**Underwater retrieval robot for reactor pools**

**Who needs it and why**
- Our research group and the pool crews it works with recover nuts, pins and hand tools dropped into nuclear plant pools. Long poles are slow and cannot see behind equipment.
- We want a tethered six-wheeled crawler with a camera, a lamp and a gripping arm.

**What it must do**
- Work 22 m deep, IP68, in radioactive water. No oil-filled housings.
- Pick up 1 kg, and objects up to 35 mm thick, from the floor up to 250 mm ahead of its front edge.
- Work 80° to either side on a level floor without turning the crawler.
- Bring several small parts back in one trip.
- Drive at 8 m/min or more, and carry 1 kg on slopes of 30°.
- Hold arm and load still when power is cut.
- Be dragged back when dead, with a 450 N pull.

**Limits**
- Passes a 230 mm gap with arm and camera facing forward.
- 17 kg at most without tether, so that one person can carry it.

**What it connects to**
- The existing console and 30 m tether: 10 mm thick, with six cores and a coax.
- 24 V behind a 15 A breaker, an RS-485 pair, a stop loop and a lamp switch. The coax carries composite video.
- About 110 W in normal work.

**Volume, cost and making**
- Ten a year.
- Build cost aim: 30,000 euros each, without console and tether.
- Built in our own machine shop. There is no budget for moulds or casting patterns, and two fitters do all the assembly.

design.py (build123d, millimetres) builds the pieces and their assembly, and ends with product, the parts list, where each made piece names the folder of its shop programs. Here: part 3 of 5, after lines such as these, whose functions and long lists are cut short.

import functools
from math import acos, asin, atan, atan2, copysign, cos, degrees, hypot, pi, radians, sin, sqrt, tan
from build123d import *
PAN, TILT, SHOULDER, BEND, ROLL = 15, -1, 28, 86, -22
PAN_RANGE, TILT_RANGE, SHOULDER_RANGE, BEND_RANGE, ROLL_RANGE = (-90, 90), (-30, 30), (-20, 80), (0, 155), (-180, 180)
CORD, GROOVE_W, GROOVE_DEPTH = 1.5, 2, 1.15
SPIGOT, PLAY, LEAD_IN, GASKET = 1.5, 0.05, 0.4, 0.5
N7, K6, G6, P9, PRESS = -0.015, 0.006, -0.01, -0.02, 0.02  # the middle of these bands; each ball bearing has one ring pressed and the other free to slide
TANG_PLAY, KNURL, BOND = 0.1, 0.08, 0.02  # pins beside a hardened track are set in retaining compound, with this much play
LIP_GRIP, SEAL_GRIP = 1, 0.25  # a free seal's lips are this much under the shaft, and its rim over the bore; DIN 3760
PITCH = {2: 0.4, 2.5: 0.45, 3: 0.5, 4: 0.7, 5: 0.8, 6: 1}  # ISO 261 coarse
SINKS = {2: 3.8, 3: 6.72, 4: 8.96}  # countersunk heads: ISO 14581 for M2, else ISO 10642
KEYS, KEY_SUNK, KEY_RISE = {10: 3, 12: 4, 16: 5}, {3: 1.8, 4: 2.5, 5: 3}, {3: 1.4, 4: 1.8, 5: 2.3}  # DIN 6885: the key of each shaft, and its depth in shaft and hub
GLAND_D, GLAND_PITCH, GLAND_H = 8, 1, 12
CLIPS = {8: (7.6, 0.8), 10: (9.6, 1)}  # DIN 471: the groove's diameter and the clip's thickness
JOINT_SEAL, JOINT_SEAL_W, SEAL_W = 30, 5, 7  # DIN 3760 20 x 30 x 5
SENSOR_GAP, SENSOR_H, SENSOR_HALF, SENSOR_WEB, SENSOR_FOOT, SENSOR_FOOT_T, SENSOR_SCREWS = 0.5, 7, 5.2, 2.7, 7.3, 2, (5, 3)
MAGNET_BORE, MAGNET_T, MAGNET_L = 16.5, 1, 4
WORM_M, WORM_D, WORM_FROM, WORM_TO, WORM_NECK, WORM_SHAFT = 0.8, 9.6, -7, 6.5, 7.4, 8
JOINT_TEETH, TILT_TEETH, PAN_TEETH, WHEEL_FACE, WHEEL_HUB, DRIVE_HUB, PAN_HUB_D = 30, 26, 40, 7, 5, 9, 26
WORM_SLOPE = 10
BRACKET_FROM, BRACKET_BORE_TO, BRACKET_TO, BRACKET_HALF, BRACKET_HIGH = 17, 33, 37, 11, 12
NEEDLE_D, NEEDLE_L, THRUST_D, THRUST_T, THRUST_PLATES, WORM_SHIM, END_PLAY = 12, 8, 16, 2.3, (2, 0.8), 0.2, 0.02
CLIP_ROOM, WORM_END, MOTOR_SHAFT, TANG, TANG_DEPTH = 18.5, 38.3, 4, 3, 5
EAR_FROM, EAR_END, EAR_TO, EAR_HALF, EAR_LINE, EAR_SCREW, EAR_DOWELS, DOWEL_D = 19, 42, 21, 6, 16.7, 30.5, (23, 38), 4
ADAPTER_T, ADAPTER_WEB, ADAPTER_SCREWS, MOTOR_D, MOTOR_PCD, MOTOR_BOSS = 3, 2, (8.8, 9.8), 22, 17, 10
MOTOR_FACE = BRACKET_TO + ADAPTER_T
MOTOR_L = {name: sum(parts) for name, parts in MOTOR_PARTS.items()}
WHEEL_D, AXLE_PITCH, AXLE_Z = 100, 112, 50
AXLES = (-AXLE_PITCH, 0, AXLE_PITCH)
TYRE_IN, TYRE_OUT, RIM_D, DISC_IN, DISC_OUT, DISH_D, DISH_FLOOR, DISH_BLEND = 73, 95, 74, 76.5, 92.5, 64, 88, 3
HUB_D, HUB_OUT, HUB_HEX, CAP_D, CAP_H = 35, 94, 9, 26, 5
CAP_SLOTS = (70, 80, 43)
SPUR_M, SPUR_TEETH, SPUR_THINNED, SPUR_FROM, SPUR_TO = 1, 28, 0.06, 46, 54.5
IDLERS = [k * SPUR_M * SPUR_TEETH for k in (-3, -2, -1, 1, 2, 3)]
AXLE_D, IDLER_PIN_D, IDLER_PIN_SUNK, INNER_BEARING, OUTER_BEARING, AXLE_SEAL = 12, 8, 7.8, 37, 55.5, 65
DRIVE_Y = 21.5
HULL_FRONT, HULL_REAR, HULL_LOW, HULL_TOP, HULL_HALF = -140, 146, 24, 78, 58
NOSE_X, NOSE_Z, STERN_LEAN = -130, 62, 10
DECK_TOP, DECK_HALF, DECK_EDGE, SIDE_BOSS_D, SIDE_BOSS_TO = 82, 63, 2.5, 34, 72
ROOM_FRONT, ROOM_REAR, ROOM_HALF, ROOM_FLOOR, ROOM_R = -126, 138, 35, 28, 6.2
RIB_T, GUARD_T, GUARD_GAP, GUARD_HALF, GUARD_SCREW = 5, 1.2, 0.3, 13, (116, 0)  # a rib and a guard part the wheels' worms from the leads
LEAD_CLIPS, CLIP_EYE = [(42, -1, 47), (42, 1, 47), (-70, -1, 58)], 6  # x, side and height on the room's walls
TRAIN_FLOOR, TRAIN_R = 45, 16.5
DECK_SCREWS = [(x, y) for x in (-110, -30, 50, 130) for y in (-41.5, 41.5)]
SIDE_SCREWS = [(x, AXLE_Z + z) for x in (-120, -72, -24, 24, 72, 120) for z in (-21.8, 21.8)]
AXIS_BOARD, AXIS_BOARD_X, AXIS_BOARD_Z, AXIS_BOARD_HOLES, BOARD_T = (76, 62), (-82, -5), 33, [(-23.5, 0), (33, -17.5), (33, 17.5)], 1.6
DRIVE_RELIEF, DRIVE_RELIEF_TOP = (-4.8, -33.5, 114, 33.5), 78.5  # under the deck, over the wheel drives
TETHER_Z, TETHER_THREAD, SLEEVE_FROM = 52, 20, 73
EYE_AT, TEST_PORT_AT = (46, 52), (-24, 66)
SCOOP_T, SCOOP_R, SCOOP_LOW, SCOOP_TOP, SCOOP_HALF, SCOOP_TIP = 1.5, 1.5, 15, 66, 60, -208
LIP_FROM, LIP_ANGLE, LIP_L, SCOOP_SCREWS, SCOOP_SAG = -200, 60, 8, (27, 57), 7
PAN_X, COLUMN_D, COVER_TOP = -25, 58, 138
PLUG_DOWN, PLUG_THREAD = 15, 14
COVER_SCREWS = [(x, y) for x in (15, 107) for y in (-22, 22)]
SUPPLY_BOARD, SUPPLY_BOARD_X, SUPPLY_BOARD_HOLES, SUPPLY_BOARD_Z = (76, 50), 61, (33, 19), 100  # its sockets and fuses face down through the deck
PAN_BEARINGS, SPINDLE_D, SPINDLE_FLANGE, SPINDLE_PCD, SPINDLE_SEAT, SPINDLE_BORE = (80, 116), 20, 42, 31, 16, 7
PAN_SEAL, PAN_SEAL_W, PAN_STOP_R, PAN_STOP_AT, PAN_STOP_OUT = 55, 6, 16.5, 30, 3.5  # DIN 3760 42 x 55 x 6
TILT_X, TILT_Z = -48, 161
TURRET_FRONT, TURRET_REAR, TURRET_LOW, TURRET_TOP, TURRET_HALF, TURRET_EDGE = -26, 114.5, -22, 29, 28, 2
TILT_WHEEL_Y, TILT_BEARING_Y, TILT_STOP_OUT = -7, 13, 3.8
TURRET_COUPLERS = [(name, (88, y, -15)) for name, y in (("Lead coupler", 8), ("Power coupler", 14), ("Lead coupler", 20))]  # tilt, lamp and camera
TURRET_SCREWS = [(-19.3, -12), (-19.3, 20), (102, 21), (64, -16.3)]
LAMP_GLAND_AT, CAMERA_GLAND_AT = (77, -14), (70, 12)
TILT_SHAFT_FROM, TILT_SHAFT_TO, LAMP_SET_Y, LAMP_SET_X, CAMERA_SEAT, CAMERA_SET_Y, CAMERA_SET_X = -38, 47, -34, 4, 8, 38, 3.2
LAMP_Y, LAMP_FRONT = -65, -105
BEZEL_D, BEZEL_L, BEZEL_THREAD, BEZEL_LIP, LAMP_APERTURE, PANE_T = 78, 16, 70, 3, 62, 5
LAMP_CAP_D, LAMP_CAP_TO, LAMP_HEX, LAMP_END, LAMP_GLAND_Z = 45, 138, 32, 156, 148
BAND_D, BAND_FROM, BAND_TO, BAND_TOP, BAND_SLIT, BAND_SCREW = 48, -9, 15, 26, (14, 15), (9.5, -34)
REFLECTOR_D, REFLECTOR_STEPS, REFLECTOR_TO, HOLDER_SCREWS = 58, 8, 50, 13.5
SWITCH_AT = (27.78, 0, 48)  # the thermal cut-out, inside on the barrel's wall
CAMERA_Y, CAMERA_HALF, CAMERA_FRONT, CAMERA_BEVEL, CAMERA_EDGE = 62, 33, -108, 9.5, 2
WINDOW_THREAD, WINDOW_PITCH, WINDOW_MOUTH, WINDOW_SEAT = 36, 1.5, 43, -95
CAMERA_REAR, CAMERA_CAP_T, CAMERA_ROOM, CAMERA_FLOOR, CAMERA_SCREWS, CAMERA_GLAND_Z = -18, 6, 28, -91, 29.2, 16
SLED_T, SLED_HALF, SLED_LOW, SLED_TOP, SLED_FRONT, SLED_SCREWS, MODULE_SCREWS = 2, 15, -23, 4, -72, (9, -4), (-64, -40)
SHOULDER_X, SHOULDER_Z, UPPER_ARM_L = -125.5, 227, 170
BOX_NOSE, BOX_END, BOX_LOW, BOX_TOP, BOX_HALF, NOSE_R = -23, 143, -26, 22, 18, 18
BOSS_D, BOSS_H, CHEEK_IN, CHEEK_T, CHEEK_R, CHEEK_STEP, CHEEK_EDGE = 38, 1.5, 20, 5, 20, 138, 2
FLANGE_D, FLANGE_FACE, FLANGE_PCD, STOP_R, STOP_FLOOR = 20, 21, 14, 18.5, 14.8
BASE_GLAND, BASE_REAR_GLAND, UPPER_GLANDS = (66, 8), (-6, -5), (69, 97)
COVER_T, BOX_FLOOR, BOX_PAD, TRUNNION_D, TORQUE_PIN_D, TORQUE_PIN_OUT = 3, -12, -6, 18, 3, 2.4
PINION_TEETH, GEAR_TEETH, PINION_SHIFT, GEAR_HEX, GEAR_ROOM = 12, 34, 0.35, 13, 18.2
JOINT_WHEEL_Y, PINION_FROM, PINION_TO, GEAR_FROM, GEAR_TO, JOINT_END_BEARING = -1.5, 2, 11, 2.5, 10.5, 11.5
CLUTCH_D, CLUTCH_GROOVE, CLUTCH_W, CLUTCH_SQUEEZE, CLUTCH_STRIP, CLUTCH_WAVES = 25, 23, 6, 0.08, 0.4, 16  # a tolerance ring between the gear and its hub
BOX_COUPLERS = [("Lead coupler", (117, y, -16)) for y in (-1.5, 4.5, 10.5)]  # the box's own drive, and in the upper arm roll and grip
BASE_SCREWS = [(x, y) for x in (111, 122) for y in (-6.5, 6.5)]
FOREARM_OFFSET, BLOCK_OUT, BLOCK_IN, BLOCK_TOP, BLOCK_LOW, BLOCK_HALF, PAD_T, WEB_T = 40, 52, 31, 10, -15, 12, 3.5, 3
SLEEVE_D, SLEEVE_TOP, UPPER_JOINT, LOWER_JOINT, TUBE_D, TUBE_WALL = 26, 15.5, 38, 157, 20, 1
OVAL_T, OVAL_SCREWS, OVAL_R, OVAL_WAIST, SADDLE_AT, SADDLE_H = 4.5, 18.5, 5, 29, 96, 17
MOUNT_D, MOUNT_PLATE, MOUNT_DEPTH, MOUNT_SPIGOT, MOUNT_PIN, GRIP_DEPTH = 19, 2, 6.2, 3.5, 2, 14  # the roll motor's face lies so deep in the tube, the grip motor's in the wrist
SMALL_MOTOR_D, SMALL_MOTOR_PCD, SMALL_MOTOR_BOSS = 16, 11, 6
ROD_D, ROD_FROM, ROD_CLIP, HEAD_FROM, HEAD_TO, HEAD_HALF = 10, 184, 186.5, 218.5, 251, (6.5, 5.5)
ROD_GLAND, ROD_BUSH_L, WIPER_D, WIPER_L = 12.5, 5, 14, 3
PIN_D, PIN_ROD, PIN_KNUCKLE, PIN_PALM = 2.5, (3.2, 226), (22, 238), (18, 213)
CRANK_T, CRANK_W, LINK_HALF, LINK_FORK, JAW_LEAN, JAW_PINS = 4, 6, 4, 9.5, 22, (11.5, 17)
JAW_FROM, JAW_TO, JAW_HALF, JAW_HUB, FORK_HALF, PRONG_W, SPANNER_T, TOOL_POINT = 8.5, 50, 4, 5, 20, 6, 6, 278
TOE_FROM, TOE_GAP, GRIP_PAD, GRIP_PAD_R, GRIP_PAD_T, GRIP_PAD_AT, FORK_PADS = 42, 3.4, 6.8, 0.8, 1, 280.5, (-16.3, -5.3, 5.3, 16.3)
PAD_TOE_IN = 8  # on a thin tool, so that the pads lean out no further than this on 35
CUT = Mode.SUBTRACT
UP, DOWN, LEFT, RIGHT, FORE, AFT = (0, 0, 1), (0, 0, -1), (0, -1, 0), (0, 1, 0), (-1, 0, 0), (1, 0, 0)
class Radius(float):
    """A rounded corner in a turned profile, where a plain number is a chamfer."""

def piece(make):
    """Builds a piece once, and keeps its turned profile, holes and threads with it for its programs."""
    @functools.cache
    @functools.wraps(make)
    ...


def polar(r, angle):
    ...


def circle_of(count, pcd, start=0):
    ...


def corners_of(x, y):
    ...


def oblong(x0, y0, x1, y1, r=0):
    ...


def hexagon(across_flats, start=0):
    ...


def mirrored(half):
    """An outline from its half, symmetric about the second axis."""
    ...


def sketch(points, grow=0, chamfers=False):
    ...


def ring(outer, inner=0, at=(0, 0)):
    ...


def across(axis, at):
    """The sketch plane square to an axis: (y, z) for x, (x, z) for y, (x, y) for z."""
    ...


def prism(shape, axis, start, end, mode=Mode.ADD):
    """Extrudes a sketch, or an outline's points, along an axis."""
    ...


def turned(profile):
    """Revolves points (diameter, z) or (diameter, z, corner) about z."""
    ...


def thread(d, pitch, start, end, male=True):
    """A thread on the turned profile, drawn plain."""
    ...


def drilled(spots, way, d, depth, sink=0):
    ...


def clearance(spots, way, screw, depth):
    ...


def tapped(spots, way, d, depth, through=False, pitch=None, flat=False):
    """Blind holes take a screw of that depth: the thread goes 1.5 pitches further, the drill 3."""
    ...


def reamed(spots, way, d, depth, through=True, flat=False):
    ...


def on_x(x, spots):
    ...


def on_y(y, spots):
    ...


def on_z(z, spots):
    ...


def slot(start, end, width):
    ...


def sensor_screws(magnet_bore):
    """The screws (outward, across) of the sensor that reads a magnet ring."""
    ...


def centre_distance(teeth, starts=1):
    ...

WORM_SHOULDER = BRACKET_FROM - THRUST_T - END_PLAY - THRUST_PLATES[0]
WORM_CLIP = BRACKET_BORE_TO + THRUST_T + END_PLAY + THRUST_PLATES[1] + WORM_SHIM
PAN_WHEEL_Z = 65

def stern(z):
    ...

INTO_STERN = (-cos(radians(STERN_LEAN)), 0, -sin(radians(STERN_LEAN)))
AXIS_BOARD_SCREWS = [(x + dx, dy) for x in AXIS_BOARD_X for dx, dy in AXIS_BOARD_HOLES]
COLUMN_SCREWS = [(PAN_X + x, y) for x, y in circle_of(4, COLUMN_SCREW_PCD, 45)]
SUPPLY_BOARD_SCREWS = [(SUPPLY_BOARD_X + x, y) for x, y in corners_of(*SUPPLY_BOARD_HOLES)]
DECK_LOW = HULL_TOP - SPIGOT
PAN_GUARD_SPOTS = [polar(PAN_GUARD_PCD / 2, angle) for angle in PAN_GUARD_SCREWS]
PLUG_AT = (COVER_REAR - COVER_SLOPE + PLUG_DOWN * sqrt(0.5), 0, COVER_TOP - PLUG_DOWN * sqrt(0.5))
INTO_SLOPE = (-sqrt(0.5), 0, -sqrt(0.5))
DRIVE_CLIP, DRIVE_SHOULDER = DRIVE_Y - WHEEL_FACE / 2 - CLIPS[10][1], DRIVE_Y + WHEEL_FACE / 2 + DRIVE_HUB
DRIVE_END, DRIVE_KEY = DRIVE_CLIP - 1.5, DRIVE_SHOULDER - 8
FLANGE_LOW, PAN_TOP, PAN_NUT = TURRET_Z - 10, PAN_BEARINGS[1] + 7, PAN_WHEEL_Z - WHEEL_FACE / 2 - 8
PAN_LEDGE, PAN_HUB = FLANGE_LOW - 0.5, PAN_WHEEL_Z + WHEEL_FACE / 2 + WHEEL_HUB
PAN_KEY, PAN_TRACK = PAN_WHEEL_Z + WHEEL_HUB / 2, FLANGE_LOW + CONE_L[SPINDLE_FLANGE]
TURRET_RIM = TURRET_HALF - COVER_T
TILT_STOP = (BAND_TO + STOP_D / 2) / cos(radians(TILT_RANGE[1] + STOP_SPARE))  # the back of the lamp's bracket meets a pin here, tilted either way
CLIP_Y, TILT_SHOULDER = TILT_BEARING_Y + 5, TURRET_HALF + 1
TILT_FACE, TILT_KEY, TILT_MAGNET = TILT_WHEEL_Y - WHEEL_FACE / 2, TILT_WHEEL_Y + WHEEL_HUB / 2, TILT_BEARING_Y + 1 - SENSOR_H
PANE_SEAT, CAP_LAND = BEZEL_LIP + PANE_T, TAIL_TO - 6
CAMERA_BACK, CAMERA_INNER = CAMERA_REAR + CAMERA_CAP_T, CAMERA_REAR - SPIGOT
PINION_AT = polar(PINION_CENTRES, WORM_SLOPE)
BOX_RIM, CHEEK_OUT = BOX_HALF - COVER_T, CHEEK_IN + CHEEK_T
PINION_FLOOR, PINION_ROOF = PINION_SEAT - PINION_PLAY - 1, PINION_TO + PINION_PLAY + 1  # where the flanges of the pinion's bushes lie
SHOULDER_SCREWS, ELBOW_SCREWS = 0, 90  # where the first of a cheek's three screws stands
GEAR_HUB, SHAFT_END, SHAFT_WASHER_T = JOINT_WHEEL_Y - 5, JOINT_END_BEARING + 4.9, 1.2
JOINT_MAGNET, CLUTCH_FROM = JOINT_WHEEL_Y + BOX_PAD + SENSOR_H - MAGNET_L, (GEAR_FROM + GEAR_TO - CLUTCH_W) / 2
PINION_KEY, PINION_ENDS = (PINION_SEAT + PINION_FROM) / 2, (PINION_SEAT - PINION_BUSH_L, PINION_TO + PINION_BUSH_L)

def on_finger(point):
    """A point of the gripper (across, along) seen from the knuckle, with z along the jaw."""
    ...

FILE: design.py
PAD_FACE = SPANNER_T / 2 + GRIP_PAD / 2 * sin(radians(PAD_TOE_IN))  # the middle of a pad's face, when its tip touches the spanner


def pad_line():
    """The seat of a jaw's rubber pads (x, z), from its heel to its tip; it toes in toward the forearm's axis when the jaw is shut."""
    out, along = polar(GRIP_PAD_T, PAD_TOE_IN)
    (x0, z0), lean = on_finger((PAD_FACE + out, GRIP_PAD_AT + along)), tan(radians(JAW_LEAN - PAD_TOE_IN))
    return [(-JAW_HALF, z0 - (JAW_HALF + x0) / lean), (x0 + (JAW_TO - z0) * lean, JAW_TO)]


JAW_BACK, JAW_PAD = [(JAW_HALF, 30), (3, JAW_TO)], pad_line()


def jaw(half_plan):
    """A jaw from its half outline (y, z)."""
    prism([(-JAW_HALF, JAW_FROM), (JAW_HALF, JAW_FROM), *JAW_BACK, *JAW_PAD[::-1]], "y", -FORK_HALF, FORK_HALF)
    prism(mirrored(half_plan), "x", -JAW_HALF, JAW_HALF, Mode.INTERSECT)
    prism(oblong(-CRANK_T / 2 - PLAY, 0, CRANK_T / 2 + PLAY, JAW_PINS[1] + 4.6, 1.6), "x", -JAW_HALF, JAW_HALF, CUT)
    reamed(on_y(JAW_HUB, [(0, z) for z in JAW_PINS]), LEFT, PIN_D, 2 * JAW_HUB)


@piece
def make_single_jaw():
    with BuildPart() as part:
        jaw([(JAW_HUB, JAW_FROM), (JAW_HUB, 28), (3.5, JAW_TO)])
    return part.part


@piece
def make_forked_jaw():
    with BuildPart() as part:
        # The prongs end in toes that turn in to face the single jaw, so that a nut is gripped too
        jaw([(JAW_HUB, JAW_FROM), (JAW_HUB, 20, 1.6), (FORK_HALF, 22, 7), (FORK_HALF, JAW_TO), (TOE_GAP / 2, JAW_TO), (TOE_GAP / 2, TOE_FROM), (FORK_HALF - PRONG_W, TOE_FROM, 4.2), (FORK_HALF - PRONG_W, 29, 6)])
    return part.part


@piece
def make_grip_pad():
    with BuildPart() as part:
        prism(oblong(-GRIP_PAD / 2, -GRIP_PAD / 2, GRIP_PAD / 2, GRIP_PAD / 2, GRIP_PAD_R), "z", 0, GRIP_PAD_T)
    return part.part


# ======================================================================== Bought parts


def socket(across_flats, top, depth):
    prism(hexagon(across_flats), "z", top - depth, top, CUT)


@piece
def make_cap_screw(d, length):  # ISO 4762
    head, key = {2: (3.8, 1.5), 2.5: (4.5, 2), 3: (5.5, 2.5), 4: (7, 3)}[d]
    with BuildPart() as part:
        turned([(0, -length), (d, -length, 0.12 * d), (d, 0), (head, 0), (head, d, 0.1 * d), (0, d)])
        socket(key, d, 0.55 * d)
    return part.part


@piece
def make_flat_screw(d, length):  # ISO 10642
    with BuildPart() as part:
        turned([(0, -length), (d, -length, 0.1 * d), (d, (d - SINKS[d]) / 2), (SINKS[d], 0), (0, 0)])
        socket({3: 2, 4: 2.5}[d], 0, 0.44 * d)
    return part.part


@piece
def make_motor_screw(d, length):  # ISO 14581; its six-lobed socket is drawn as a hexagon
    head = (d - SINKS[d]) / 2
    with BuildPart() as part:
        turned([(0, -length), (d, -length, 0.1 * d), (d, head), (SINKS[d], 0), (0, 0)])
        socket(1.4, 0, 0.6)
        thread(d, PITCH[d], head, -length)
    return part.part


@piece
def make_button_screw(d, length):  # ISO 7380
    with BuildPart() as part:
        turned([(0, -length), (d, -length, 0.12 * d), (d, 0), (1.9 * d, 0), (1.9 * d, 0.08 * d), (1.7 * d, 0.22 * d), (0.78 * d, 0.55 * d), (0, 0.55 * d)])
        socket(0.6 * d, 0.55 * d, 0.33 * d)
    return part.part


@piece
def make_set_screw(d, length):  # ISO 4026
    with BuildPart() as part:
        turned([(0, -length), (d, -length, 0.12 * d), (d, 0), (0, 0)])
        socket(d / 2, 0, 0.39 * length)
    return part.part


@piece
def make_thin_nut(d):  # ISO 4035
    with BuildPart() as part:
        prism(hexagon({8: 13, 16: 24}[d]), "z", 0, d / 2)
        prism(ring(d), "z", 0, d / 2, CUT)
    return part.part


@piece
def make_pin(d, length):  # ISO 2338
    with BuildPart() as part:
        turned([(0, 0), (d, 0, 0.1 * d), (d, length, 0.1 * d), (0, length)])
    return part.part


@piece
def make_knurled_pin(d, length):
    """The knurl is on the end that goes in last; its ridges are drawn as a band."""
    with BuildPart() as part:
        turned([(0, 0), (d + KNURL, 0, 0.2), (d + KNURL, 1.6), (d, 1.8), (d, length, 0.1 * d), (0, length)])
    return part.part


@piece
def make_ring(bore, outside, length):
    with BuildPart() as part:
        prism(ring(outside, bore), "z", 0, length)
    return part.part


@piece
def make_circlip(d):  # DIN 471
    (root, thick), r = CLIPS[d], d / 2
    with BuildPart() as part:
        prism(ring(d + 2.6, at=(-0.3, 0)), "z", 0, thick)
        prism(oblong(r - 1, -3.4, r + 2.3, 3.4, 1.2), "z", 0, thick)
        prism(ring(root), "z", 0, thick, CUT)
        prism(oblong(0, -0.6, d, 0.6), "z", 0, thick, CUT)
        drilled([(r + 1, y, 0) for y in (-2, 2)], UP, 0.15 * d, thick)
    return part.part


@piece
def make_key(size, length):  # DIN 6885 A, on the floor of its seat
    with BuildPart() as part:
        prism(slot((0, (size - length) / 2), (0, (length - size) / 2), size), "x", 0, size)
    return part.part


BEARINGS = {"6001": (12, 28, 8), "6800": (10, 19, 5), "6801": (12, 21, 5), "6802": (15, 24, 5), "6804": (20, 32, 7), "6900": (10, 22, 6), "71900": (10, 22, 6)}


def ball_track(size, play, mode):
    """The balls, drawn as one ring with the outer race and its sunk shields."""
    bore, outside, width = BEARINGS[size]
    with Locations((0, 0, width / 2)):
        Torus((bore + outside) / 4, 0.14 * (outside - bore) + play, mode=mode)


@piece
def make_inner_ring(size):
    bore, outside, width = BEARINGS[size]
    with BuildPart() as part:
        turned([(bore, 0, 0.3), (bore + 0.32 * (outside - bore), 0), (bore + 0.32 * (outside - bore), width), (bore, width, 0.3)])
        ball_track(size, 0.02, CUT)
    return part.part


@piece
def make_outer_ring(size):
    bore, outside, width = BEARINGS[size]
    inside, land = bore + 0.32 * (outside - bore) + 0.6, outside - 0.3 * (outside - bore)
    with BuildPart() as part:
        turned([(inside, 0.3), (land, 0.3), (land, 0), (outside, 0, 0.3), (outside, width, 0.3), (land, width), (land, width - 0.3), (inside, width - 0.3)])
        ball_track(size, 0, Mode.ADD)
    return part.part


@piece
def make_lip_seal(bore, outside, width):
    lip, rim = bore - LIP_GRIP, outside + SEAL_GRIP
    with BuildPart() as part:
        turned([(bore + 1, 0), (rim, 0, 0.3), (rim, width, 0.3), (bore + 1, width), (lip, 0.75 * width), (bore + 1, width / 2), (lip, width / 4)])
    return part.part


@piece
def make_o_ring(bore):
    with BuildPart() as part:
        Torus((bore + CORD) / 2, CORD / 2)
    return part.part


def laid_ring(points, axis):
    """An O-ring as it lies in the groove round an outline."""
    path = (across(axis, 0) * sketch(points, GROOVE_W / 2)).face().outer_wire()
    with BuildPart() as part:
        with BuildSketch(Plane(path @ 0, z_dir=path % 0)):
            Circle(CORD / 2)
        sweep(path=path)
    return part.part


@piece
def make_bush(bore, flange, length):  # it stands on the back of its flange
    with BuildPart() as part:
        turned([(bore, -1, 0.3), (flange, -1), (flange, 0), (round(bore) + 2, 0), (round(bore) + 2, length - 1, 0.3), (bore, length - 1)])
    return part.part

@piece
def make_motor_case(d, lengths, boss, pcd, screws, first):
    """Planetary head, motor and encoder or brush cap behind the mounting face; the shaft points to +z, and the lead leaves the side of the tail."""
    head, length, tail, bore = -lengths[0], sum(lengths), d - 3, MOTOR_SHAFT + 0.1
    cap = (lengths[2] or 2) - length
    with BuildPart() as part:
        turned([(bore, 1.5), (boss, 1.5, 0.2), (boss, 0), (d, 0, 0.3), (d, head + 0.5), (d - 1, head), (d, head - 0.5), (d, cap, 0.3), (tail, cap), (tail, -length, 0.5), (0, -length), (0, -6), (bore, -6)])
        tapped(on_z(0, circle_of(screws, pcd, first)), DOWN, 2, 3.2, flat=True)
    return part.part


@piece
def make_motor_shaft(length):
    with BuildPart() as part:
        turned([(0, -5.9), (MOTOR_SHAFT, -5.9), (MOTOR_SHAFT, length, 0.2), (0, length)])
        for side in (-1, 1):
            prism(oblong(-MOTOR_SHAFT, side * TANG / 2, MOTOR_SHAFT, side * MOTOR_SHAFT), "z", length - TANG_DEPTH, length, CUT)
    return part.part


@piece
def make_angle_sensor():  # x runs outward from its reading face
    with BuildPart() as part:
        prism([(SENSOR_WEB, 0), (SENSOR_FOOT, 0), (SENSOR_FOOT, SENSOR_FOOT_T), (SENSOR_WEB + 0.2, SENSOR_FOOT_T), (SENSOR_WEB + 0.2, SENSOR_H), (0, SENSOR_H), (0, 1.5), (SENSOR_WEB, 1.5)], "y", -SENSOR_HALF, SENSOR_HALF)
        clearance([(SENSOR_SCREWS[0], side * SENSOR_SCREWS[1], 0) for side in (-1, 1)], UP, 2, SENSOR_FOOT_T)
    return part.part


@piece
def make_clutch_ring():  # a split, corrugated strip; its waves are drawn square
    bore, outside = CLUTCH_GROOVE - PRESS, CLUTCH_D + CLUTCH_SQUEEZE
    wave = pi * bore / CLUTCH_WAVES / 2 - CLUTCH_STRIP
    with BuildPart() as part:
        turned([(bore, 0), (outside, 0, 0.2), (outside, CLUTCH_W, 0.2), (bore, CLUTCH_W)])
        for start, hollow in ((0, ring(outside + 1, bore + 2 * CLUTCH_STRIP)), (180 / CLUTCH_WAVES, ring(outside - 2 * CLUTCH_STRIP))):
            with BuildSketch() as troughs:
                with PolarLocations(CLUTCH_D / 2, CLUTCH_WAVES, start):
                    Rectangle(3, wave)
                add(hollow, mode=Mode.INTERSECT)
            prism(troughs.sketch, "z", 0, CLUTCH_W, CUT)
        prism(oblong(0, -0.4, CLUTCH_D, 0.4), "z", 0, CLUTCH_W, CUT)
    return part.part


@piece
def make_rod_wiper():
    rim = WIPER_D + SEAL_GRIP
    with BuildPart() as part:
        turned([(ROD_D + 0.8, 0), (rim, 0, 0.3), (rim, WIPER_L - 0.5), (ROD_D + 1.5, WIPER_L - 0.5), (ROD_D + 0.6, WIPER_L), (ROD_D - 0.4, WIPER_L), (ROD_D + 0.8, 1)])
    return part.part


@piece
def make_gland(height, reach):
    with BuildPart() as part:
        turned([(5.2, -reach), (GLAND_D, -reach, 0.4), (GLAND_D, 0), (8.6, 0), (8.6, 4), (10.6, 4, 0.4), (10.6, height, Radius(2)), (5.2, height)])
        prism(sketch(hexagon(10)) - ring(GLAND_D), "z", 0, 2.5)
        thread(GLAND_D, GLAND_PITCH, 0, -reach)
    return part.part


@piece
def make_coupler(length, width, height):  # socket and plug as mated
    with BuildPart() as part:
        prism(oblong(-width / 2, 0, width / 2, height, 0.3), "x", -length / 2, length / 4)
        prism(oblong(0.6 - width / 2, 0.6, width / 2 - 0.6, height - 0.6), "x", length / 4, length / 2)
    return part.part


@piece
def make_lead_clip():
    with BuildPart() as part:
        prism(oblong(-5, -6, 5, 6, 1), "z", 0, 1)
        prism(oblong(-CLIP_EYE / 2 - 1, 0, CLIP_EYE / 2 + 1, CLIP_EYE + 2, 2), "x", -2, 2)
        prism(oblong(-CLIP_EYE / 2, 1, CLIP_EYE / 2, CLIP_EYE + 1, 1), "x", -2, 2, CUT)
    return part.part


@piece
def make_arm_socket():
    with BuildPart() as part:
        turned([(0, -8), (PLUG_THREAD, -8, 0.6), (PLUG_THREAD, 0), (16, 0), (16, 12, 0.5), (0, 12)])
        prism(hexagon(19), "z", 0, 4)
        thread(PLUG_THREAD, 1, 0, -8)
        thread(16, 1, 12, 5)
    return part.part


@piece
def make_arm_plug():
    with BuildPart() as part:
        turned([(16, 5), (22, 5, 1), (22, 22, 2), (15, 22), (15, 37, 1.5), (9, 37), (9, 40), (11.5, 40, 0.5), (11.5, 48, 1.5), (5.2, 48), (5.2, 20), (0, 20), (0, 12), (16, 12)])
        for flats, start, end in ((20, 9, 22), (10, 40, 48)):  # of the coupling nut and the gland nut
            prism(ring(flats + 4) - sketch(hexagon(flats)), "z", start, end, CUT)
        thread(16, 1, 5, 12, male=False)
    return part.part


@piece
def make_tether_socket():
    with BuildPart() as part:
        turned([(0, -15), (TETHER_THREAD, -15, 1), (TETHER_THREAD, 0), (27, 0), (27, 24, 1), (0, 24)])
        prism(hexagon(30), "z", 0, 7)
        thread(TETHER_THREAD, 1.5, 0, -15)
        thread(27, 1.5, 24, 10)
    return part.part


@piece
def make_tether_plug():
    with BuildPart() as part:
        turned([(27, 10), (36, 10, 1), (36, 40, 1), (31, 40), (31, 50), (38, 50, 1.5), (38, 62, 1), (35, 62), (35, 65), (38, 65, 1), (38, SLEEVE_FROM, 0.5), (30, SLEEVE_FROM),
                (30, SLEEVE_FROM + 10, 1), (16, SLEEVE_FROM + 10), (16, 45), (0, 45), (0, 24), (27, 24)])
        thread(27, 1.5, 10, 24, male=False)
        thread(30, 1.5, SLEEVE_FROM + 10, SLEEVE_FROM)
    return part.part


@piece
def make_towing_eye():
    with BuildPart() as part:
        turned([(0, -10), (6, -10, 0.6), (6, 0), (13, 0), (13, 3), (7, 6), (0, 6)])
        with Locations((0, 0, 13)):
            Torus(8, 2.5, rotation=(90, 0, 0))
        thread(6, PITCH[6], 0, -10)
    return part.part


@piece
def make_test_plug():
    with BuildPart() as part:
        turned([(0, -8), (GLAND_D, -8, 0.6), (GLAND_D, 0), (12, 0), (12, 3, 0.5), (0, 3)])
        socket(4, 3, 4)
        thread(GLAND_D, GLAND_PITCH, 0, -8)
    return part.part


BULB_PINS = [(-3.175, 0), (3.175, 0)]  # GY6.35


@piece
def make_bulb_holder():
    with BuildPart() as part:
        prism(slot((0, -HOLDER_SCREWS), (0, HOLDER_SCREWS), 7), "z", 0, 2)
        prism(ring(17), "z", 0, 10)
        clearance([(0, y, 0) for y in (-HOLDER_SCREWS, HOLDER_SCREWS)], UP, 2.5, 2)
        drilled(on_z(0, BULB_PINS), UP, 1.25, 8)
    return part.part


@piece
def make_bulb():
    with BuildPart() as part:
        turned([(0, -30), (11, -30, Radius(5)), (11, -9, 2), (0, -9)])
        prism(oblong(-5, -1.8, 5, 1.8), "z", -11, 0)
        for spot in BULB_PINS:
            prism(ring(1.25, at=spot), "z", 0, 7.5)
    return part.part


@piece
def make_thermal_switch():
    with BuildPart() as part:
        prism(oblong(-3.5, -7.5, 3.5, 7.5, 1), "z", 0, 3.5)
    return part.part


@piece
def make_camera_module():
    low, front = SLED_LOW + SLED_T, CAMERA_FLOOR + 1
    with BuildPart() as part:
        prism(oblong(-19, low, 19, -low, 2), "x", front + 12, -30)
        prism(ring(30), "x", front, front + 12)
        prism(ring(22), "x", front, front + 1.5, CUT)
        tapped([(x, 0, low) for x in MODULE_SCREWS], UP, 3, 4, flat=True)
    return part.part


@piece
def make_spanner():
    """Lies across the gripper: y along its handle, z down the forearm."""
    half = SPANNER_T / 2
    with BuildPart() as part:
        prism([(50, 271, 5), (50, 285, 5), (-10, 287.5, 5), (-22, 301, 1.5), (-31, 292), (-51, 287.5, 0.8), (-41, 281), (-33, 285), (-29, 280), (-40, 275), (-49, 279), (-58, 279, 1),
               (-55, 266, 9), (-36, 258, 12), (-18, 273, 12)], "x", -half, half)
        prism(slot((44, 278), (44, 278.5), 5), "x", -half, half, CUT)
        prism(slot((-17, 281), (-21, 291), 5.5), "x", half - 1.5, half, CUT)
        prism(slot((12, 279), (36, 278.5), 6), "x", half - 0.6, half, CUT)
    return part.part


# ======================================================================== Frames

WORLD = Location()
TO_RIGHT, TO_LEFT, TO_AFT = Rot(-90, 0, 0), Rot(90, 0, 0), Rot(0, 90, 0)  # lay a turned piece's z along y, -y or x
HEAD = Pos(PAN_X, 0, 0) * Rot(0, 0, PAN)
TURRET_AT = HEAD * Pos(TILT_X, 0, TILT_Z)
TILTED = TURRET_AT * Rot(0, TILT, 0)
LAMP = TILTED * Pos(LAMP_FRONT, LAMP_Y, 0) * TO_AFT
CAMERA = TILTED * Pos(0, CAMERA_Y, 0)
BASE = HEAD * Pos(SHOULDER_X, 0, SHOULDER_Z)
UPPER = BASE * Rot(0, SHOULDER, 0) * Pos(-UPPER_ARM_L, 0, 0)
ELBOW = UPPER * Rot(0, 90 - BEND, 0)
BLOCK_AXIS = ELBOW * Pos(-FOREARM_OFFSET, 0, 0) * Rot(0, 180, 0)
FOREARM = BLOCK_AXIS * Rot(0, 0, ROLL)
TETHER = Pos(stern(TETHER_Z), 0, TETHER_Z) * Rot(0, 90 - STERN_LEAN, 0)
PLUG = Pos(*PLUG_AT) * Rot(0, 45, 0)
SUPPLY = Pos(SUPPLY_BOARD_X, 0, SUPPLY_BOARD_Z) * Rot(180, 0, 0)
AXIS_BOARDS = [Pos(x, 0, AXIS_BOARD_Z) for x in AXIS_BOARD_X]


def point(frame, p=(0, 0, 0)):
    return [round(v, 4) for v in (frame * Pos(*p)).position]


def direction(frame, way):
    return [round(v, 6) for v in (frame * Pos(*way)).position - frame.position]


def facing(spot, way):
    return Plane(tuple(spot), z_dir=way).location


# ======================================================================== Places, bodies and order of assembly

# Screws, nuts and hub caps go in with medium thread lock. Gears, bearings and seals take PFPE grease, which leaves EPDM as it is.
COPIES, BODIES, JOINS, ORDER = {}, {"chassis": []}, [], []
JOINTS, COUPLES, LOOPS, DRIVES, MOTOR_ENDS, SENSORS = [], [], [], [], {}, {}


class Bench:
    """A sub-assembly. Places and ways are given in its frame; way is the side that a piece comes from."""

    def __init__(self, name, frame=WORLD, body="chassis"):
        self.name, self.frame, self.body, self.steps = name, frame, body, []

    def lay(self, name, place=WORLD, body=None):
        COPIES.setdefault(name, []).append(self.frame * place)
        BODIES.setdefault(body or self.body, []).append(copy := f"{name}-{len(COPIES[name])}")
        return copy

    def step(self, copies, way=None, travel=0, path=None, **how):
        if path:
            how["path"] = [direction(self.frame, move) for move in path]
        elif way:
            how.update({"from": direction(self.frame, way), "travel": travel})
        self.steps.append({"put": copies, **how})

    def put(self, name, place=WORLD, way=None, travel=40, body=None, press=None, glue=None, **how):
        copy = self.lay(name, place, body)
        self.step([copy], way, travel, **how)
        JOINS.extend([copy, other, kind] for kind, other in (("press", press), ("glue", glue)) if other)
        return copy

    def screws(self, name, spots, way, travel=30, body=None):
        copies = [self.lay(name, facing(spot, way), body) for spot in spots]
        self.step(copies, way, travel)
        return copies

    def bearing(self, name, place, way, bodies, travel=40, housing=None, shaft=None):
        """It is pressed into a housing or onto a shaft, by that ring; bodies: of the outer ring and of the inner."""
        outer, inner = self.lay(name + " outer ring", place, bodies[0]), self.lay(name + " inner ring", place, bodies[1])
        self.step([outer, inner], way, travel)
        JOINS.append([outer, housing, "press"] if housing else [inner, shaft, "press"])

    def fit(self, group, way=None, travel=60, path=None):
        ORDER.append({"group": group.name, "steps": group.steps})
        self.step(["@" + group.name], way, travel, path)


def joint(name, on, moves, frame, axis, limits=None, kind="hinge", **flags):
    JOINTS.append({"name": name, "type": kind, "on": on, "moves": moves, "at": point(frame), "axis": direction(frame, axis), **({"range": list(limits)} if limits else {}), **flags})


def about_pose(limits, pose):
    return limits[0] - pose, limits[1] - pose


def worm_drive(name, mesh, wheel_place, on, motor, teeth, starts=1, lay=0):
    """Bracket, worm and motor for the wheel at the origin of mesh, whose x runs along the worm and whose -z points at it."""
    frame = mesh * Pos(0, 0, -centre_distance(teeth, starts))
    tooth = direction(mesh.inverse() * wheel_place, AFT)
    shift = (degrees(atan2(-tooth[2], tooth[0])) - 90) * teeth / 360
    spin = frame * TO_AFT * Rot(0, 0, 180 + 360 * (shift - round(shift)) / starts)
    bench, body = Bench(name + " drive", frame * Rot(lay, 0, 0), on), name + " worm"
    spin = bench.frame.inverse() * spin
    bracket = bench.put("Worm bracket")
    for s in (BRACKET_FROM, BRACKET_BORE_TO - NEEDLE_L):
        bench.put("Needle bearing", Pos(s, 0, 0) * TO_AFT, AFT, 30, press=bracket)
    bench.put("Thrust bearing", Pos(BRACKET_FROM - THRUST_T, 0, 0) * TO_AFT, FORE, 10)  # its own race plate lies on the bracket, and is drawn in one with the needles
    bench.put("Thick thrust plate", spin * Pos(0, 0, WORM_SHOULDER), FORE, 10, body)
    screw = bench.put("Worm" if starts == 1 else "Drive worm", spin, FORE, 40, body)
    bench.put("Thrust bearing", Pos(BRACKET_BORE_TO, 0, 0) * TO_AFT, AFT, 15)
    for name_of, start in (("Thin thrust plate", WORM_CLIP - WORM_SHIM - THRUST_PLATES[1]), ("Worm shim", WORM_CLIP - WORM_SHIM), ("Worm circlip", WORM_CLIP)):
        bench.put(name_of, spin * Pos(0, 0, start), AFT, 15, body)  # the shim is chosen to set the end play
    unit = Bench(name + " motor", bench.frame * Pos(BRACKET_TO, 0, 0) * TO_AFT, on)
    unit.put("Motor adapter")
    face = Pos(0, 0, ADAPTER_T) * Rot(180, 0, 0)
    case, shaft = unit.lay(motor, face), unit.lay(motor + " shaft", unit.frame.inverse() * bench.frame * spin * Pos(0, 0, MOTOR_FACE) * Rot(180, 0, 0), body)
    unit.step([case, shaft], UP, 20)
    unit.screws("Motor screw", on_z(ADAPTER_T - ADAPTER_WEB, circle_of(3, MOTOR_PCD)), DOWN, 15)
    bench.fit(unit, AFT, 20)
    bench.screws("Adapter screw", on_x(MOTOR_FACE, corners_of(*ADAPTER_SCREWS)), AFT, 85)
    bench.bracket, bench.screw, bench.motor, bench.ratio = bracket, screw, [case, shaft], teeth / starts
    MOTOR_ENDS[name] = bench.frame * Pos(MOTOR_FACE + MOTOR_L[motor], 0, 0)
    joint(body, on, body, frame, AFT)
    return bench


def fix_drive(bench, drive, side):
    """Dowels and screw through the bracket's ear, from that side of it."""
    ear = Bench("", drive.frame, drive.body)
    ear.steps = bench.steps
    for s in EAR_DOWELS:
        ear.put("Bracket dowel", facing((s, side * EAR_HALF, EAR_LINE), (0, -side, 0)), (0, side, 0), 45, press=drive.bracket)
    ear.screws("Bracket screw", [(EAR_SCREW, side * EAR_HALF, EAR_LINE)], (0, side, 0), 45)


def angle_sensor(bench, centre, out, up, magnet_bore):
    """Screws a sensor to a face whose normal is up, outward of the axis through centre."""
    place = Plane(centre, x_dir=out, z_dir=up).location
    foot = place * Pos(magnet_bore / 2 + MAGNET_T + SENSOR_GAP, 0, 0)
    bench.put("Angle sensor", foot, up, 30)
    bench.screws("Sensor screw", [point(place, (*spot, SENSOR_FOOT_T)) for spot in sensor_screws(magnet_bore)], up)
    return bench.frame * foot


def drives(name, drive, wheel, sense, rated, peak, speed, through=None):
    COUPLES.append({"follows": drive.name.replace(" drive", " worm"), "drive": through or name, "ratio": sense * drive.ratio, "between": [drive.screw, wheel]})
    DRIVES.append({"joint": name, "by": drive.motor, "rated": rated, "peak": peak, "speed": speed})


# ---- Hull and gear trains
robot = Bench("robot")
hull = robot.put("Hull")
SIDES = (("left", -1, TO_LEFT), ("right", 1, TO_RIGHT))
AXLE_PLACES, WHEELS = {}, []
for side, sign, outward in SIDES:
    out, train = (0, sign, 0), {}
    names = {x: f"{side} {which} wheel" for x, which in zip(AXLES, ("front", "middle", "rear"))}
    for x, name in names.items():
        AXLE_PLACES[name] = Pos(x, 0, AXLE_Z) * Rot(0, -90, 0) * outward
        robot.bearing("Axle bearing", AXLE_PLACES[name] * Pos(0, 0, INNER_BEARING), out, ("chassis", name), housing=hull)
        joint(name, "chassis", name, Pos(x, sign * (TYRE_IN + TYRE_OUT) / 2, AXLE_Z), LEFT)
    for k, x in enumerate(IDLERS):
        name, place = f"{side} idler {k + 1}", Pos(x, 0, AXLE_Z) * Rot(0, 180 / SPUR_TEETH * (round(x / (SPUR_M * SPUR_TEETH)) % 2), 0) * outward
        robot.put("Idler pin", place * Pos(0, 0, TRAIN_FLOOR - IDLER_PIN_SUNK), out, 30, press=hull)
        train[x] = name, robot.put("Idler", place, out, 30, name)
        joint(name, "chassis", name, Pos(x, sign * AXLE_Z, AXLE_Z), LEFT)
    for x, name in names.items():
        bench = Bench(name + " axle", AXLE_PLACES[name], name)
        shaft = bench.put("Drive axle" if x == AXLE_PITCH else "Axle")
        bench.put("Axle key", Pos(AXLE_D / 2 - KEY_SUNK[4], 0, (TRAIN_FLOOR + SPUR_TO) / 2), AFT, 10, press=shaft)
        train[x] = name, bench.put("Axle gear", WORLD, DOWN, 45)
        bench.bearing("Axle bearing", Pos(0, 0, OUTER_BEARING), UP, ("chassis", name), 45, shaft=shaft)
        robot.fit(bench, out, 50)
    row = [train[x] for x in sorted(train, reverse=True)]
    COUPLES += [{"follows": b[0], "drive": a[0], "ratio": -1, "between": [b[1], a[1]]} for a, b in zip(row, row[1:])]
    flip = Rot(0, 0, 90 - 90 * sign)
    bench = Bench(side + " side cover", flip)
    cover = bench.put("Side cover")
    bench.put("Side O-ring", Pos(0, HULL_HALF + GROOVE_DEPTH / 2, 0), LEFT, 10)
    for x in AXLES:
        bench.put("Axle seal", Pos(x, AXLE_SEAL, AXLE_Z) * TO_RIGHT, RIGHT, 15, press=cover)
    robot.fit(bench, out, 50)
    robot.screws("Side screw", [point(flip, p) for p in on_y(DECK_HALF, SIDE_SCREWS)], out)

for name, place in zip(("Axis board", "Arm board"), AXIS_BOARDS):
    robot.put(name, place, UP, 60)
robot.screws("Board screw", on_z(AXIS_BOARD_Z + BOARD_T, AXIS_BOARD_SCREWS), UP, 60)
for x, sign, z in LEAD_CLIPS:
    robot.put("Lead clip", Plane((x, sign * ROOM_HALF, z), x_dir=AFT, z_dir=(0, -sign, 0)).location, glue=hull, path=[(0, -5 * sign, 0), (0, 0, 50)])
for k, (side, sign, outward) in enumerate(SIDES):
    name = side + " rear wheel"
    place = AXLE_PLACES[name] * Pos(0, 0, DRIVE_Y)
    robot.put("Long key", AXLE_PLACES[name] * Pos(5 - KEY_SUNK[3], 0, DRIVE_KEY), UP, 40, name, press=f"Drive axle-{k + 1}")
    wheel = robot.put("Drive wheel", place, body=name, path=[(0, -19 * sign, 0), (0, 0, 50)])
    robot.put("Circlip", AXLE_PLACES[name] * Pos(0, 0, DRIVE_CLIP), body=name, path=[(0, -5 * sign, 0), (0, 0, 50)])
    WHEELS.append((name, sign, place, wheel))
for name, sign, place, wheel in WHEELS:
    drive = worm_drive(name.split()[0], Pos(AXLE_PITCH, sign * DRIVE_Y, AXLE_Z) * Rot(0, 180, 0), place, "chassis", "Drive motor", JOINT_TEETH, starts=2, lay=90 * sign)
    robot.fit(drive, UP, 40)
    fix_drive(robot, drive, -sign)
    drives(name, drive, wheel, -1, 4, 7.5, 172)
robot.put("Drive guard", WORLD, UP, 60)
robot.screws("Board screw", on_z(AXIS_BOARD_Z + BOARD_T, [GUARD_SCREW]), UP, 60)
ASTERN = tuple(-v for v in INTO_STERN)
robot.put("Tether socket", TETHER, ASTERN, 30)
robot.put("Test plug", facing((stern(TEST_PORT_AT[1]), *TEST_PORT_AT), ASTERN), ASTERN, 20)
robot.put("Towing eye", facing((stern(EYE_AT[1]), *EYE_AT), ASTERN), ASTERN, 20)


def seal_joint(bench, box, moves, middle, face):
    bench.bearing("Joint bearing", Pos(0, middle - 10, 0) * TO_RIGHT, RIGHT, (bench.body, moves), 60, housing=box)
    bench.put("Joint seal", Pos(0, face, 0) * TO_RIGHT, LEFT, 15, press=box)


def couplers(bench, box, spots):
    for name, spot in spots:
        bench.put(name, Pos(*spot), glue=box, path=[(0, 0, 0.5), (0, 60, 0)])


# ---- Turret
THROAT = 2.5 * WORM_M + 0.1  # a worm and its wheel pass each other this far out of mesh
turret = Bench("turret", TURRET_AT, "turret")
box = turret.put("Turret")
turret.put("Stop pin", Pos(TILT_STOP, -TURRET_HALF - TILT_STOP_OUT, 0) * TO_RIGHT, LEFT, 15, press=box)
turret.put("Head gland", Pos(*LAMP_GLAND_AT, TURRET_TOP), UP, 15)
seal_joint(turret, box, "camera and lamp", TILT_WHEEL_Y, -TURRET_HALF)
tilt_place, mesh = Rot(0, TILT, 0) * TO_RIGHT, Pos(0, TILT_WHEEL_Y, 0) * Rot(180, 0, 0) * Rot(0, -WORM_SLOPE, 0)
place = Pos(0, TILT_WHEEL_Y, 0) * tilt_place
drive = worm_drive("tilt", TURRET_AT * mesh, TURRET_AT * place, "turret", "Head motor", TILT_TEETH)
turret.fit(drive, RIGHT, 60)
fix_drive(turret, drive, -1)
turret.put("Tilt collar", tilt_place, RIGHT, 60, "camera and lamp")
wheel = turret.put("Tilt wheel", place, body="camera and lamp", path=[direction(mesh, (0, 0, THROAT)), (0, 60, 0)])
drives("tilt", drive, wheel, -1, 2, 4, 10)
bench = Bench("tilt shaft", TURRET_AT * tilt_place, "camera and lamp")
shaft = bench.put("Tilt shaft")
bench.put("Joint key", Pos(5 - KEY_SUNK[3], 0, TILT_KEY), AFT, 10, press=shaft)
turret.fit(bench, LEFT, 90)
spacer = turret.put("Tilt spacer", tilt_place, RIGHT, 60, "camera and lamp", glue=shaft)
turret.put("Magnet ring", tilt_place * Pos(0, 0, TILT_MAGNET), RIGHT, 60, "camera and lamp", glue=spacer)
turret.bearing("Tilt bearing", Pos(0, TILT_BEARING_Y, 0) * TO_RIGHT, RIGHT, ("turret", "camera and lamp"), shaft=shaft)
turret.put("Circlip", tilt_place * Pos(0, 0, CLIP_Y), RIGHT, 35, "camera and lamp")
couplers(turret, box, TURRET_COUPLERS)
bench = Bench("turret cover", TURRET_AT, "turret")
cover = bench.put("Turret cover")
bench.put("Turret O-ring", Pos(0, TURRET_RIM + GROOVE_DEPTH / 2, 0), LEFT, 15)
bench.put("Tilt seal", Pos(0, TURRET_HALF - SEAL_W, 0) * TO_RIGHT, RIGHT, 15, press=cover)
bench.put("Head gland", facing(on_y(TURRET_HALF, [CAMERA_GLAND_AT])[0], RIGHT), RIGHT, 15)
SENSORS["tilt"] = angle_sensor(bench, (0, TILT_BEARING_Y + 1, 0), AFT, LEFT, MAGNET_BORE)
turret.fit(bench, RIGHT, 40)
turret.screws("Cover screw", on_y(TURRET_HALF, TURRET_SCREWS), RIGHT)
turret.put("Spindle O-ring", Pos(-TILT_X, 0, TURRET_LOW + GROOVE_DEPTH / 2), DOWN, 10)
bench = Bench("pan spindle", HEAD, "turret")
spindle = bench.put("Pan spindle")
bench.put("Stop pin", Pos(*polar(PAN_STOP_R, PAN_STOP_AT), FLANGE_LOW - PAN_STOP_OUT), DOWN, 15, glue=spindle)
turret.fit(bench, DOWN, 20)
turret.screws("Spindle screw", [(x - TILT_X, y, FLANGE_LOW - TILT_Z) for x, y in circle_of(6, SPINDLE_PCD)], DOWN, 100)
joint("pan", "chassis", "turret", HEAD * Pos(0, 0, COVER_TOP), UP, about_pose(PAN_RANGE, PAN))
# Tilt has its whole range with the head panned 45 to either side. Elsewhere the controller keeps lamp and camera 2 degrees off the front tyres, which they meet 21, 24 and 17 down at a pan of -15, 0 and 15,
# and the lamp's tail 2 degrees off the cover, which it meets 6 up at a pan of 60, and 1 up at 90.
joint("tilt", "turret", "camera and lamp", TURRET_AT, RIGHT, about_pose(TILT_RANGE, TILT))

# ---- Deck
deck = Bench("deck")
deck.put("Deck")
deck.put("Deck O-ring", Pos(0, 0, HULL_TOP + GROOVE_DEPTH / 2), DOWN, 15)
deck.put("Column O-ring", Pos(PAN_X, 0, DECK_TOP - GROOVE_DEPTH / 2), UP, 10)
bench = Bench("column", Pos(PAN_X, 0, 0))
column = bench.put("Column")
bench.put("Pan seal", Pos(0, 0, COVER_TOP - PAN_SEAL_W), UP, 15, press=column)
bench.bearing("Pan bearing", Pos(0, 0, PAN_BEARINGS[1]), DOWN, ("chassis", "turret"), 60, housing=column)
bench.put("Pan spacer", WORLD, DOWN, 60)
bench.put("Inner pan spacer", WORLD, DOWN, 60, "turret")
bench.bearing("Pan bearing", Pos(0, 0, PAN_BEARINGS[0]), DOWN, ("chassis", "turret"), 20, housing=column)
deck.fit(bench, UP, 20)
deck.screws("Column screw", on_z(DECK_LOW, COLUMN_SCREWS), DOWN)
deck.put("Cover O-ring", Pos(0, 0, DECK_TOP - GROOVE_DEPTH / 2), UP, 60)
bench = Bench("upper cover")
bench.put("Upper cover")
OFF_SLOPE = tuple(-v for v in INTO_SLOPE)
bench.put("Arm socket", PLUG, OFF_SLOPE, 20)
deck.fit(bench, UP, 70)
deck.screws("Deck screw", on_z(DRIVE_RELIEF_TOP, COVER_SCREWS), DOWN)
deck.put("Supply board", SUPPLY, DOWN, 50)
deck.screws("Board screw", on_z(SUPPLY_BOARD_Z - BOARD_T, SUPPLY_BOARD_SCREWS), DOWN)
deck.fit(turret, UP, 100)
deck.put("Pan collar", HEAD, DOWN, 40, "turret")
deck.put("Pan key", HEAD * Pos(SPINDLE_SEAT / 2 - KEY_SUNK[5], 0, PAN_KEY), body="turret", press=spindle, path=[direction(HEAD, (3.5, 0, 0)), (0, 0, -40)])
SENSORS["pan"] = angle_sensor(deck, (PAN_X, 0, DECK_LOW), LEFT, DOWN, PAN_HUB_D)
place = HEAD * Pos(0, 0, PAN_WHEEL_Z)
bench = Bench("pan wheel", HEAD, "turret")
wheel = bench.put("Pan wheel", Pos(0, 0, PAN_WHEEL_Z))
bench.put("Pan magnet ring", Pos(0, 0, PAN_HUB - MAGNET_L), UP, 10, glue=wheel)
deck.fit(bench, DOWN, 40)
deck.put("Pan nut, thread lock", HEAD * Pos(0, 0, PAN_NUT), DOWN, 20, "turret")
drive = worm_drive("pan", Plane((PAN_X, 0, PAN_WHEEL_Z), x_dir=FORE, z_dir=LEFT).location, place, "chassis", "Head motor", PAN_TEETH)
deck.fit(drive, path=[(0, 4, 0), (0, 0, -40)])
fix_drive(deck, drive, 1)
drives("pan", drive, wheel, -1, 5, 8, 15)
deck.put("Pan guard", Pos(PAN_X, 0, 0), DOWN, 40)
deck.screws("Board screw", [(PAN_X + x, y, DECK_LOW - BOARD_T) for x, y in PAN_GUARD_SPOTS], DOWN, 40)

robot.fit(deck, UP, 50)
robot.screws("Deck screw", on_z(DECK_TOP, DECK_SCREWS), UP)

# ---- Wheels, scoop and tether
ROLLING = []
for k, (name, place) in enumerate(AXLE_PLACES.items()):
    bench, out = Bench(name, place, name), direction(place, UP)
    disc = bench.put("Wheel disc")
    ROLLING.append([name, bench.put("Lugged tyre" if "middle" in name else "Tyre", WORLD, UP, 30, glue=disc)])
    robot.fit(bench, out, 40)
    robot.put("Hub cap", place * Pos(0, 0, HUB_OUT) * Rot(0, 0, CAP_SLOTS[k % 3] - 90), out, 20, name)
robot.put("Scoop", WORLD, FORE, 40)
robot.screws("Scoop screw", [(HULL_FRONT - SCOOP_T, y * SCOOP_SCREWS[0], SCOOP_SCREWS[1]) for y in (-1, 1)], FORE)
robot.put("Tether plug", TETHER, ASTERN, 30)
robot.put("Tether sleeve", TETHER * Pos(0, 0, SLEEVE_FROM), ASTERN, 30)

# ---- Lamp
lamp = Bench("lamp", LAMP, "camera and lamp")
# The switch lies on silicone; it puts the lamp out if it is left on in air, before the wall burns a hand
lamp.put("Thermal switch", Plane(SWITCH_AT, x_dir=RIGHT, z_dir=FORE).location, glue=lamp.put("Lamp body"), path=[(-5, 0, 0), (0, 0, -70)])
bench = Bench("reflector", LAMP, lamp.body)
bench.put("Reflector")
holder = bench.put("Bulb holder", Pos(0, 0, REFLECTOR_TO), UP, 20)
bench.screws("Holder screw", [(0, y, REFLECTOR_TO + 2) for y in (-HOLDER_SCREWS, HOLDER_SCREWS)], UP)
bench.put("Bulb", Pos(0, 0, REFLECTOR_TO), DOWN, 60, press=holder)  # the holder's contact springs grip its pins
lamp.fit(bench, DOWN, 70)
lamp.put("Lamp O-ring", Pos(0, 0, PANE_SEAT + GROOVE_DEPTH / 2), DOWN, 10)
lamp.put("Lamp window", Pos(0, 0, BEZEL_LIP), DOWN, 10)
lamp.put("Lamp gasket", Pos(0, 0, BEZEL_LIP - 1.1 * GASKET), DOWN, 10)
lamp.put("Lamp bezel", WORLD, DOWN, 30)
lamp.put("Lamp bracket", LAMP.inverse() * TILTED, UP, 50)
bench = Bench("lamp cap", LAMP, lamp.body)
bench.put("Lamp cap")
bench.put("Lamp cap O-ring", Pos(0, 0, CAP_LAND + 3), DOWN, 20)
bench.put("Head gland", facing((-LAMP_HEX / 2, 0, LAMP_GLAND_Z), FORE), FORE, 15)
lamp.fit(bench, UP, 30)
lamp.frame = TILTED
lamp.screws("Clamp screw", [(*BAND_SCREW, BAND_TOP)], UP)
JOINS.append(["Lamp bracket-1", "Lamp body-1", "clamp"])

# ---- Camera
camera = Bench("camera", CAMERA, "camera and lamp")
camera.put("Camera housing")
camera.put("Window O-ring", Pos(WINDOW_SEAT + GROOVE_DEPTH / 2, 0, 0) * TO_AFT, FORE, 20)
camera.put("Camera window", Pos(WINDOW_SEAT - PANE_T, 0, 0) * TO_AFT, FORE, 20)
camera.put("Window gasket", Pos(WINDOW_SEAT - PANE_T - 1.1 * GASKET, 0, 0) * TO_AFT, FORE, 20)
camera.put("Window ring", Pos(WINDOW_SEAT - 2 * PANE_T - GASKET, 0, 0) * TO_AFT, FORE, 20)
bench = Bench("camera cap", CAMERA, camera.body)
bench.put("Camera cap")
bench.put("Camera O-ring", Pos(CAMERA_REAR + GROOVE_DEPTH / 2, 0, 0), FORE, 10)
bench.put("Head gland", facing((CAMERA_BACK, 0, CAMERA_GLAND_Z), AFT), AFT, 15)
bench.put("Camera sled", WORLD, FORE, 10)
bench.screws("Sled screw", [(CAMERA_INNER - SLED_T, y * SLED_SCREWS[0], SLED_SCREWS[1]) for y in (-1, 1)], FORE, 15)
bench.put("Camera module", WORLD, UP, 60)
bench.screws("Sled screw", [(x, 0, SLED_LOW) for x in MODULE_SCREWS], DOWN, 15)
camera.fit(bench, AFT, 90)
camera.screws("Camera screw", on_x(CAMERA_BACK, corners_of(CAMERA_SCREWS, CAMERA_SCREWS)), AFT)
robot.frame, robot.body = TILTED, "camera and lamp"
robot.fit(lamp, LEFT, 30)
robot.put("Hub set screw", facing((LAMP_SET_X + 10, LAMP_SET_Y, 0), AFT), AFT, 12)
robot.fit(camera, RIGHT, 30)
robot.put("Camera set screw", facing((CAMERA_SET_X + 5, CAMERA_SET_Y, 0), AFT), AFT, 12)

# ---- Arm base and upper arm
def arm_link(name, piece_name, frame, body, joint_name, moves, angle, motor, rating, glands, plugs):
    """A box with its glands and its drive. angle: of the shaft's first screw, as the joint stands."""
    bench, geared, ratio = Bench(name, frame, body), joint_name + " pinion", -GEAR_TEETH / PINION_TEETH
    at_pinion = Pos(PINION_AT[0], 0, PINION_AT[1])
    spin, pinion_spin = Rot(0, angle, 0) * TO_RIGHT, at_pinion * Rot(0, 180 / PINION_TEETH - WORM_SLOPE + (angle + WORM_SLOPE) * ratio, 0) * TO_RIGHT
    box = bench.put(piece_name)
    for spot, way in glands:
        bench.put("Arm gland", facing(spot, way), way, 15)
    seal_joint(bench, box, moves, JOINT_WHEEL_Y, -BOX_HALF - BOSS_H)
    SENSORS[joint_name] = angle_sensor(bench, (0, JOINT_WHEEL_Y + BOX_PAD, 0), FORE, RIGHT, MAGNET_BORE)
    bench.put("Pinion bush", at_pinion * Pos(0, PINION_FLOOR, 0) * TO_LEFT, RIGHT, 40, press=box)
    unit = Bench(geared, frame * pinion_spin, geared)
    pinion = unit.put("Pinion")
    unit.put("Joint key", Pos(5 - KEY_SUNK[3], 0, PINION_KEY), AFT, 10, press=pinion)
    wheel = unit.put("Joint wheel", Pos(0, 0, JOINT_WHEEL_Y), DOWN, 25, press=pinion)
    bench.fit(unit, RIGHT, 50)
    mesh = at_pinion * Pos(0, JOINT_WHEEL_Y, 0) * Rot(0, -WORM_SLOPE, 0)
    drive = worm_drive(joint_name, frame * mesh, unit.frame, body, motor, JOINT_TEETH)
    bench.fit(drive, path=[direction(mesh, (0, 0, -THROAT)), (0, 60, 0)])
    fix_drive(bench, drive, 1)
    couplers(bench, box, BOX_COUPLERS[:plugs])
    unit = Bench(joint_name + " shaft", frame * spin, moves)
    shaft = unit.put("Joint shaft")
    for spot in circle_of(3, FLANGE_PCD, 60):
        unit.put("Torque pin", Pos(*spot, -FLANGE_FACE - TORQUE_PIN_OUT), DOWN, 10, glue=shaft)
    bench.fit(unit, LEFT, 50)
    unit = Bench(joint_name + " clutch", frame * spin, moves)  # its slipping torque is tried on the bench
    hub = unit.put("Clutch hub")
    clutch = unit.put(joint_name.title() + " clutch ring", Pos(0, 0, CLUTCH_FROM), DOWN, 20, press=hub)
    gear = unit.put("Joint gear", WORLD, DOWN, 25, press=clutch)
    unit.put("Magnet ring", Pos(0, 0, JOINT_MAGNET), DOWN, 10, glue=hub)
    bench.fit(unit, RIGHT, 40)
    JOINS.append([hub, shaft, "glue"])  # retaining compound takes up the hexagon's play
    bench.bearing("Shaft bearing", spin * Pos(0, 0, JOINT_END_BEARING), RIGHT, (body, moves), 20, shaft=shaft)
    bench.put("Shaft washer", spin * Pos(0, 0, JOINT_END_BEARING + 5), RIGHT, 20, moves)
    bench.screws("Shaft screw", [(0, JOINT_END_BEARING + 5 + SHAFT_WASHER_T, 0)], RIGHT, 20, moves)
    joint(geared, body, geared, frame * at_pinion, RIGHT)
    COUPLES.append({"follows": geared, "drive": joint_name, "ratio": ratio, "between": [pinion, gear]})
    drives(joint_name, drive, wheel, 1, *rating, through=geared)
    return bench


def close_link(bench, frame, body, screws):
    """The covers go on last, when the links are joined and their leads are threaded and plugged."""
    lid = Bench(body + " box cover", frame, body)
    lid.put("Pinion bush", Pos(PINION_AT[0], PINION_ROOF, PINION_AT[1]) * TO_RIGHT, LEFT, 10, press=lid.put("Arm cover"))
    lid.put("Arm O-ring", Pos(0, BOX_RIM + GROOVE_DEPTH / 2, 0), LEFT, 10)
    bench.frame, bench.body = frame, body
    bench.fit(lid, RIGHT, 30)
    bench.screws("Cover screw", on_y(BOX_HALF, screws), RIGHT)


def cheek_with(name, frame, body, small, place, way):
    bench = Bench(name.lower(), frame, body)
    bench.put(small, place, way, 15, press=bench.put(name))
    return bench


arm = arm_link("arm", "Arm base", BASE, "turret", "shoulder", "upper arm", SHOULDER - SHOULDER_SCREWS, "Arm motor", (10, 15, 10), [((*BASE_GLAND, BOX_TOP), UP), ((BOX_END, *BASE_REAR_GLAND), AFT)], 1)
arm.put("Arm foot", BASE.inverse() * HEAD, DOWN, 20)
arm.screws("Base screw", on_z(TILT_Z + TURRET_TOP - SHOULDER_Z, BASE_SCREWS), DOWN)
upper = arm_link("upper arm", "Upper arm", UPPER, "upper arm", "elbow", "elbow block", 90 - BEND - ELBOW_SCREWS, "Elbow motor", (5, 10, 15), [((x, 0, BOX_LOW), DOWN) for x in UPPER_GLANDS], 3)
STOP_PIN = Pos(-STOP_R, -CHEEK_OUT - 0.2, 0) * TO_RIGHT
upper.put("Stop pin", Pos(UPPER_ARM_L, 0, 0) * STOP_PIN, LEFT, 15, press="Upper arm-1")
arm.frame, arm.body = UPPER, "upper arm"
arm.fit(upper, LEFT, 50)
arm.screws("Cheek screw", [(UPPER_ARM_L + x, -CHEEK_OUT, z) for x, z in circle_of(3, FLANGE_PCD, SHOULDER_SCREWS)], LEFT)
joint("shoulder", "turret", "upper arm", BASE, RIGHT, about_pose(SHOULDER_RANGE, SHOULDER))
joint("elbow", "upper arm", "elbow block", UPPER, RIGHT, (BEND - BEND_RANGE[1], BEND - BEND_RANGE[0]))


# ---- Forearm and gripper
def small_motor(name, mount_name, pin_name, pin_at, face, shaft_face, shaft_body):
    bench = Bench(name.lower(), FOREARM * face, "forearm")
    mount = bench.put(mount_name)
    bench.put(pin_name, Pos(*pin_at) * TO_AFT, AFT, 10, press=mount)
    parts = [bench.lay(name), bench.lay(name + " shaft", bench.frame.inverse() * shaft_face, shaft_body)]
    bench.step(parts, DOWN, 30)
    bench.screws("Motor screw", on_z(MOUNT_PLATE, circle_of(2, SMALL_MOTOR_PCD, 90)), UP, 15)
    return bench, mount, parts


forearm = Bench("forearm", FOREARM, "forearm")
tube = forearm.put("Forearm tube")
forearm.put("Upper collar", Pos(0, 0, UPPER_JOINT), DOWN, 20, glue=tube)
forearm.put("Lower collar", Pos(0, 0, LOWER_JOINT) * Rot(180, 0, 0), UP, 20, glue=tube)
forearm.put("Gland saddle", Pos(0, 0, SADDLE_AT), FORE, 10, glue=tube)
forearm.put("Arm gland", facing((-SADDLE_H, 0, SADDLE_AT), FORE), FORE, 15)
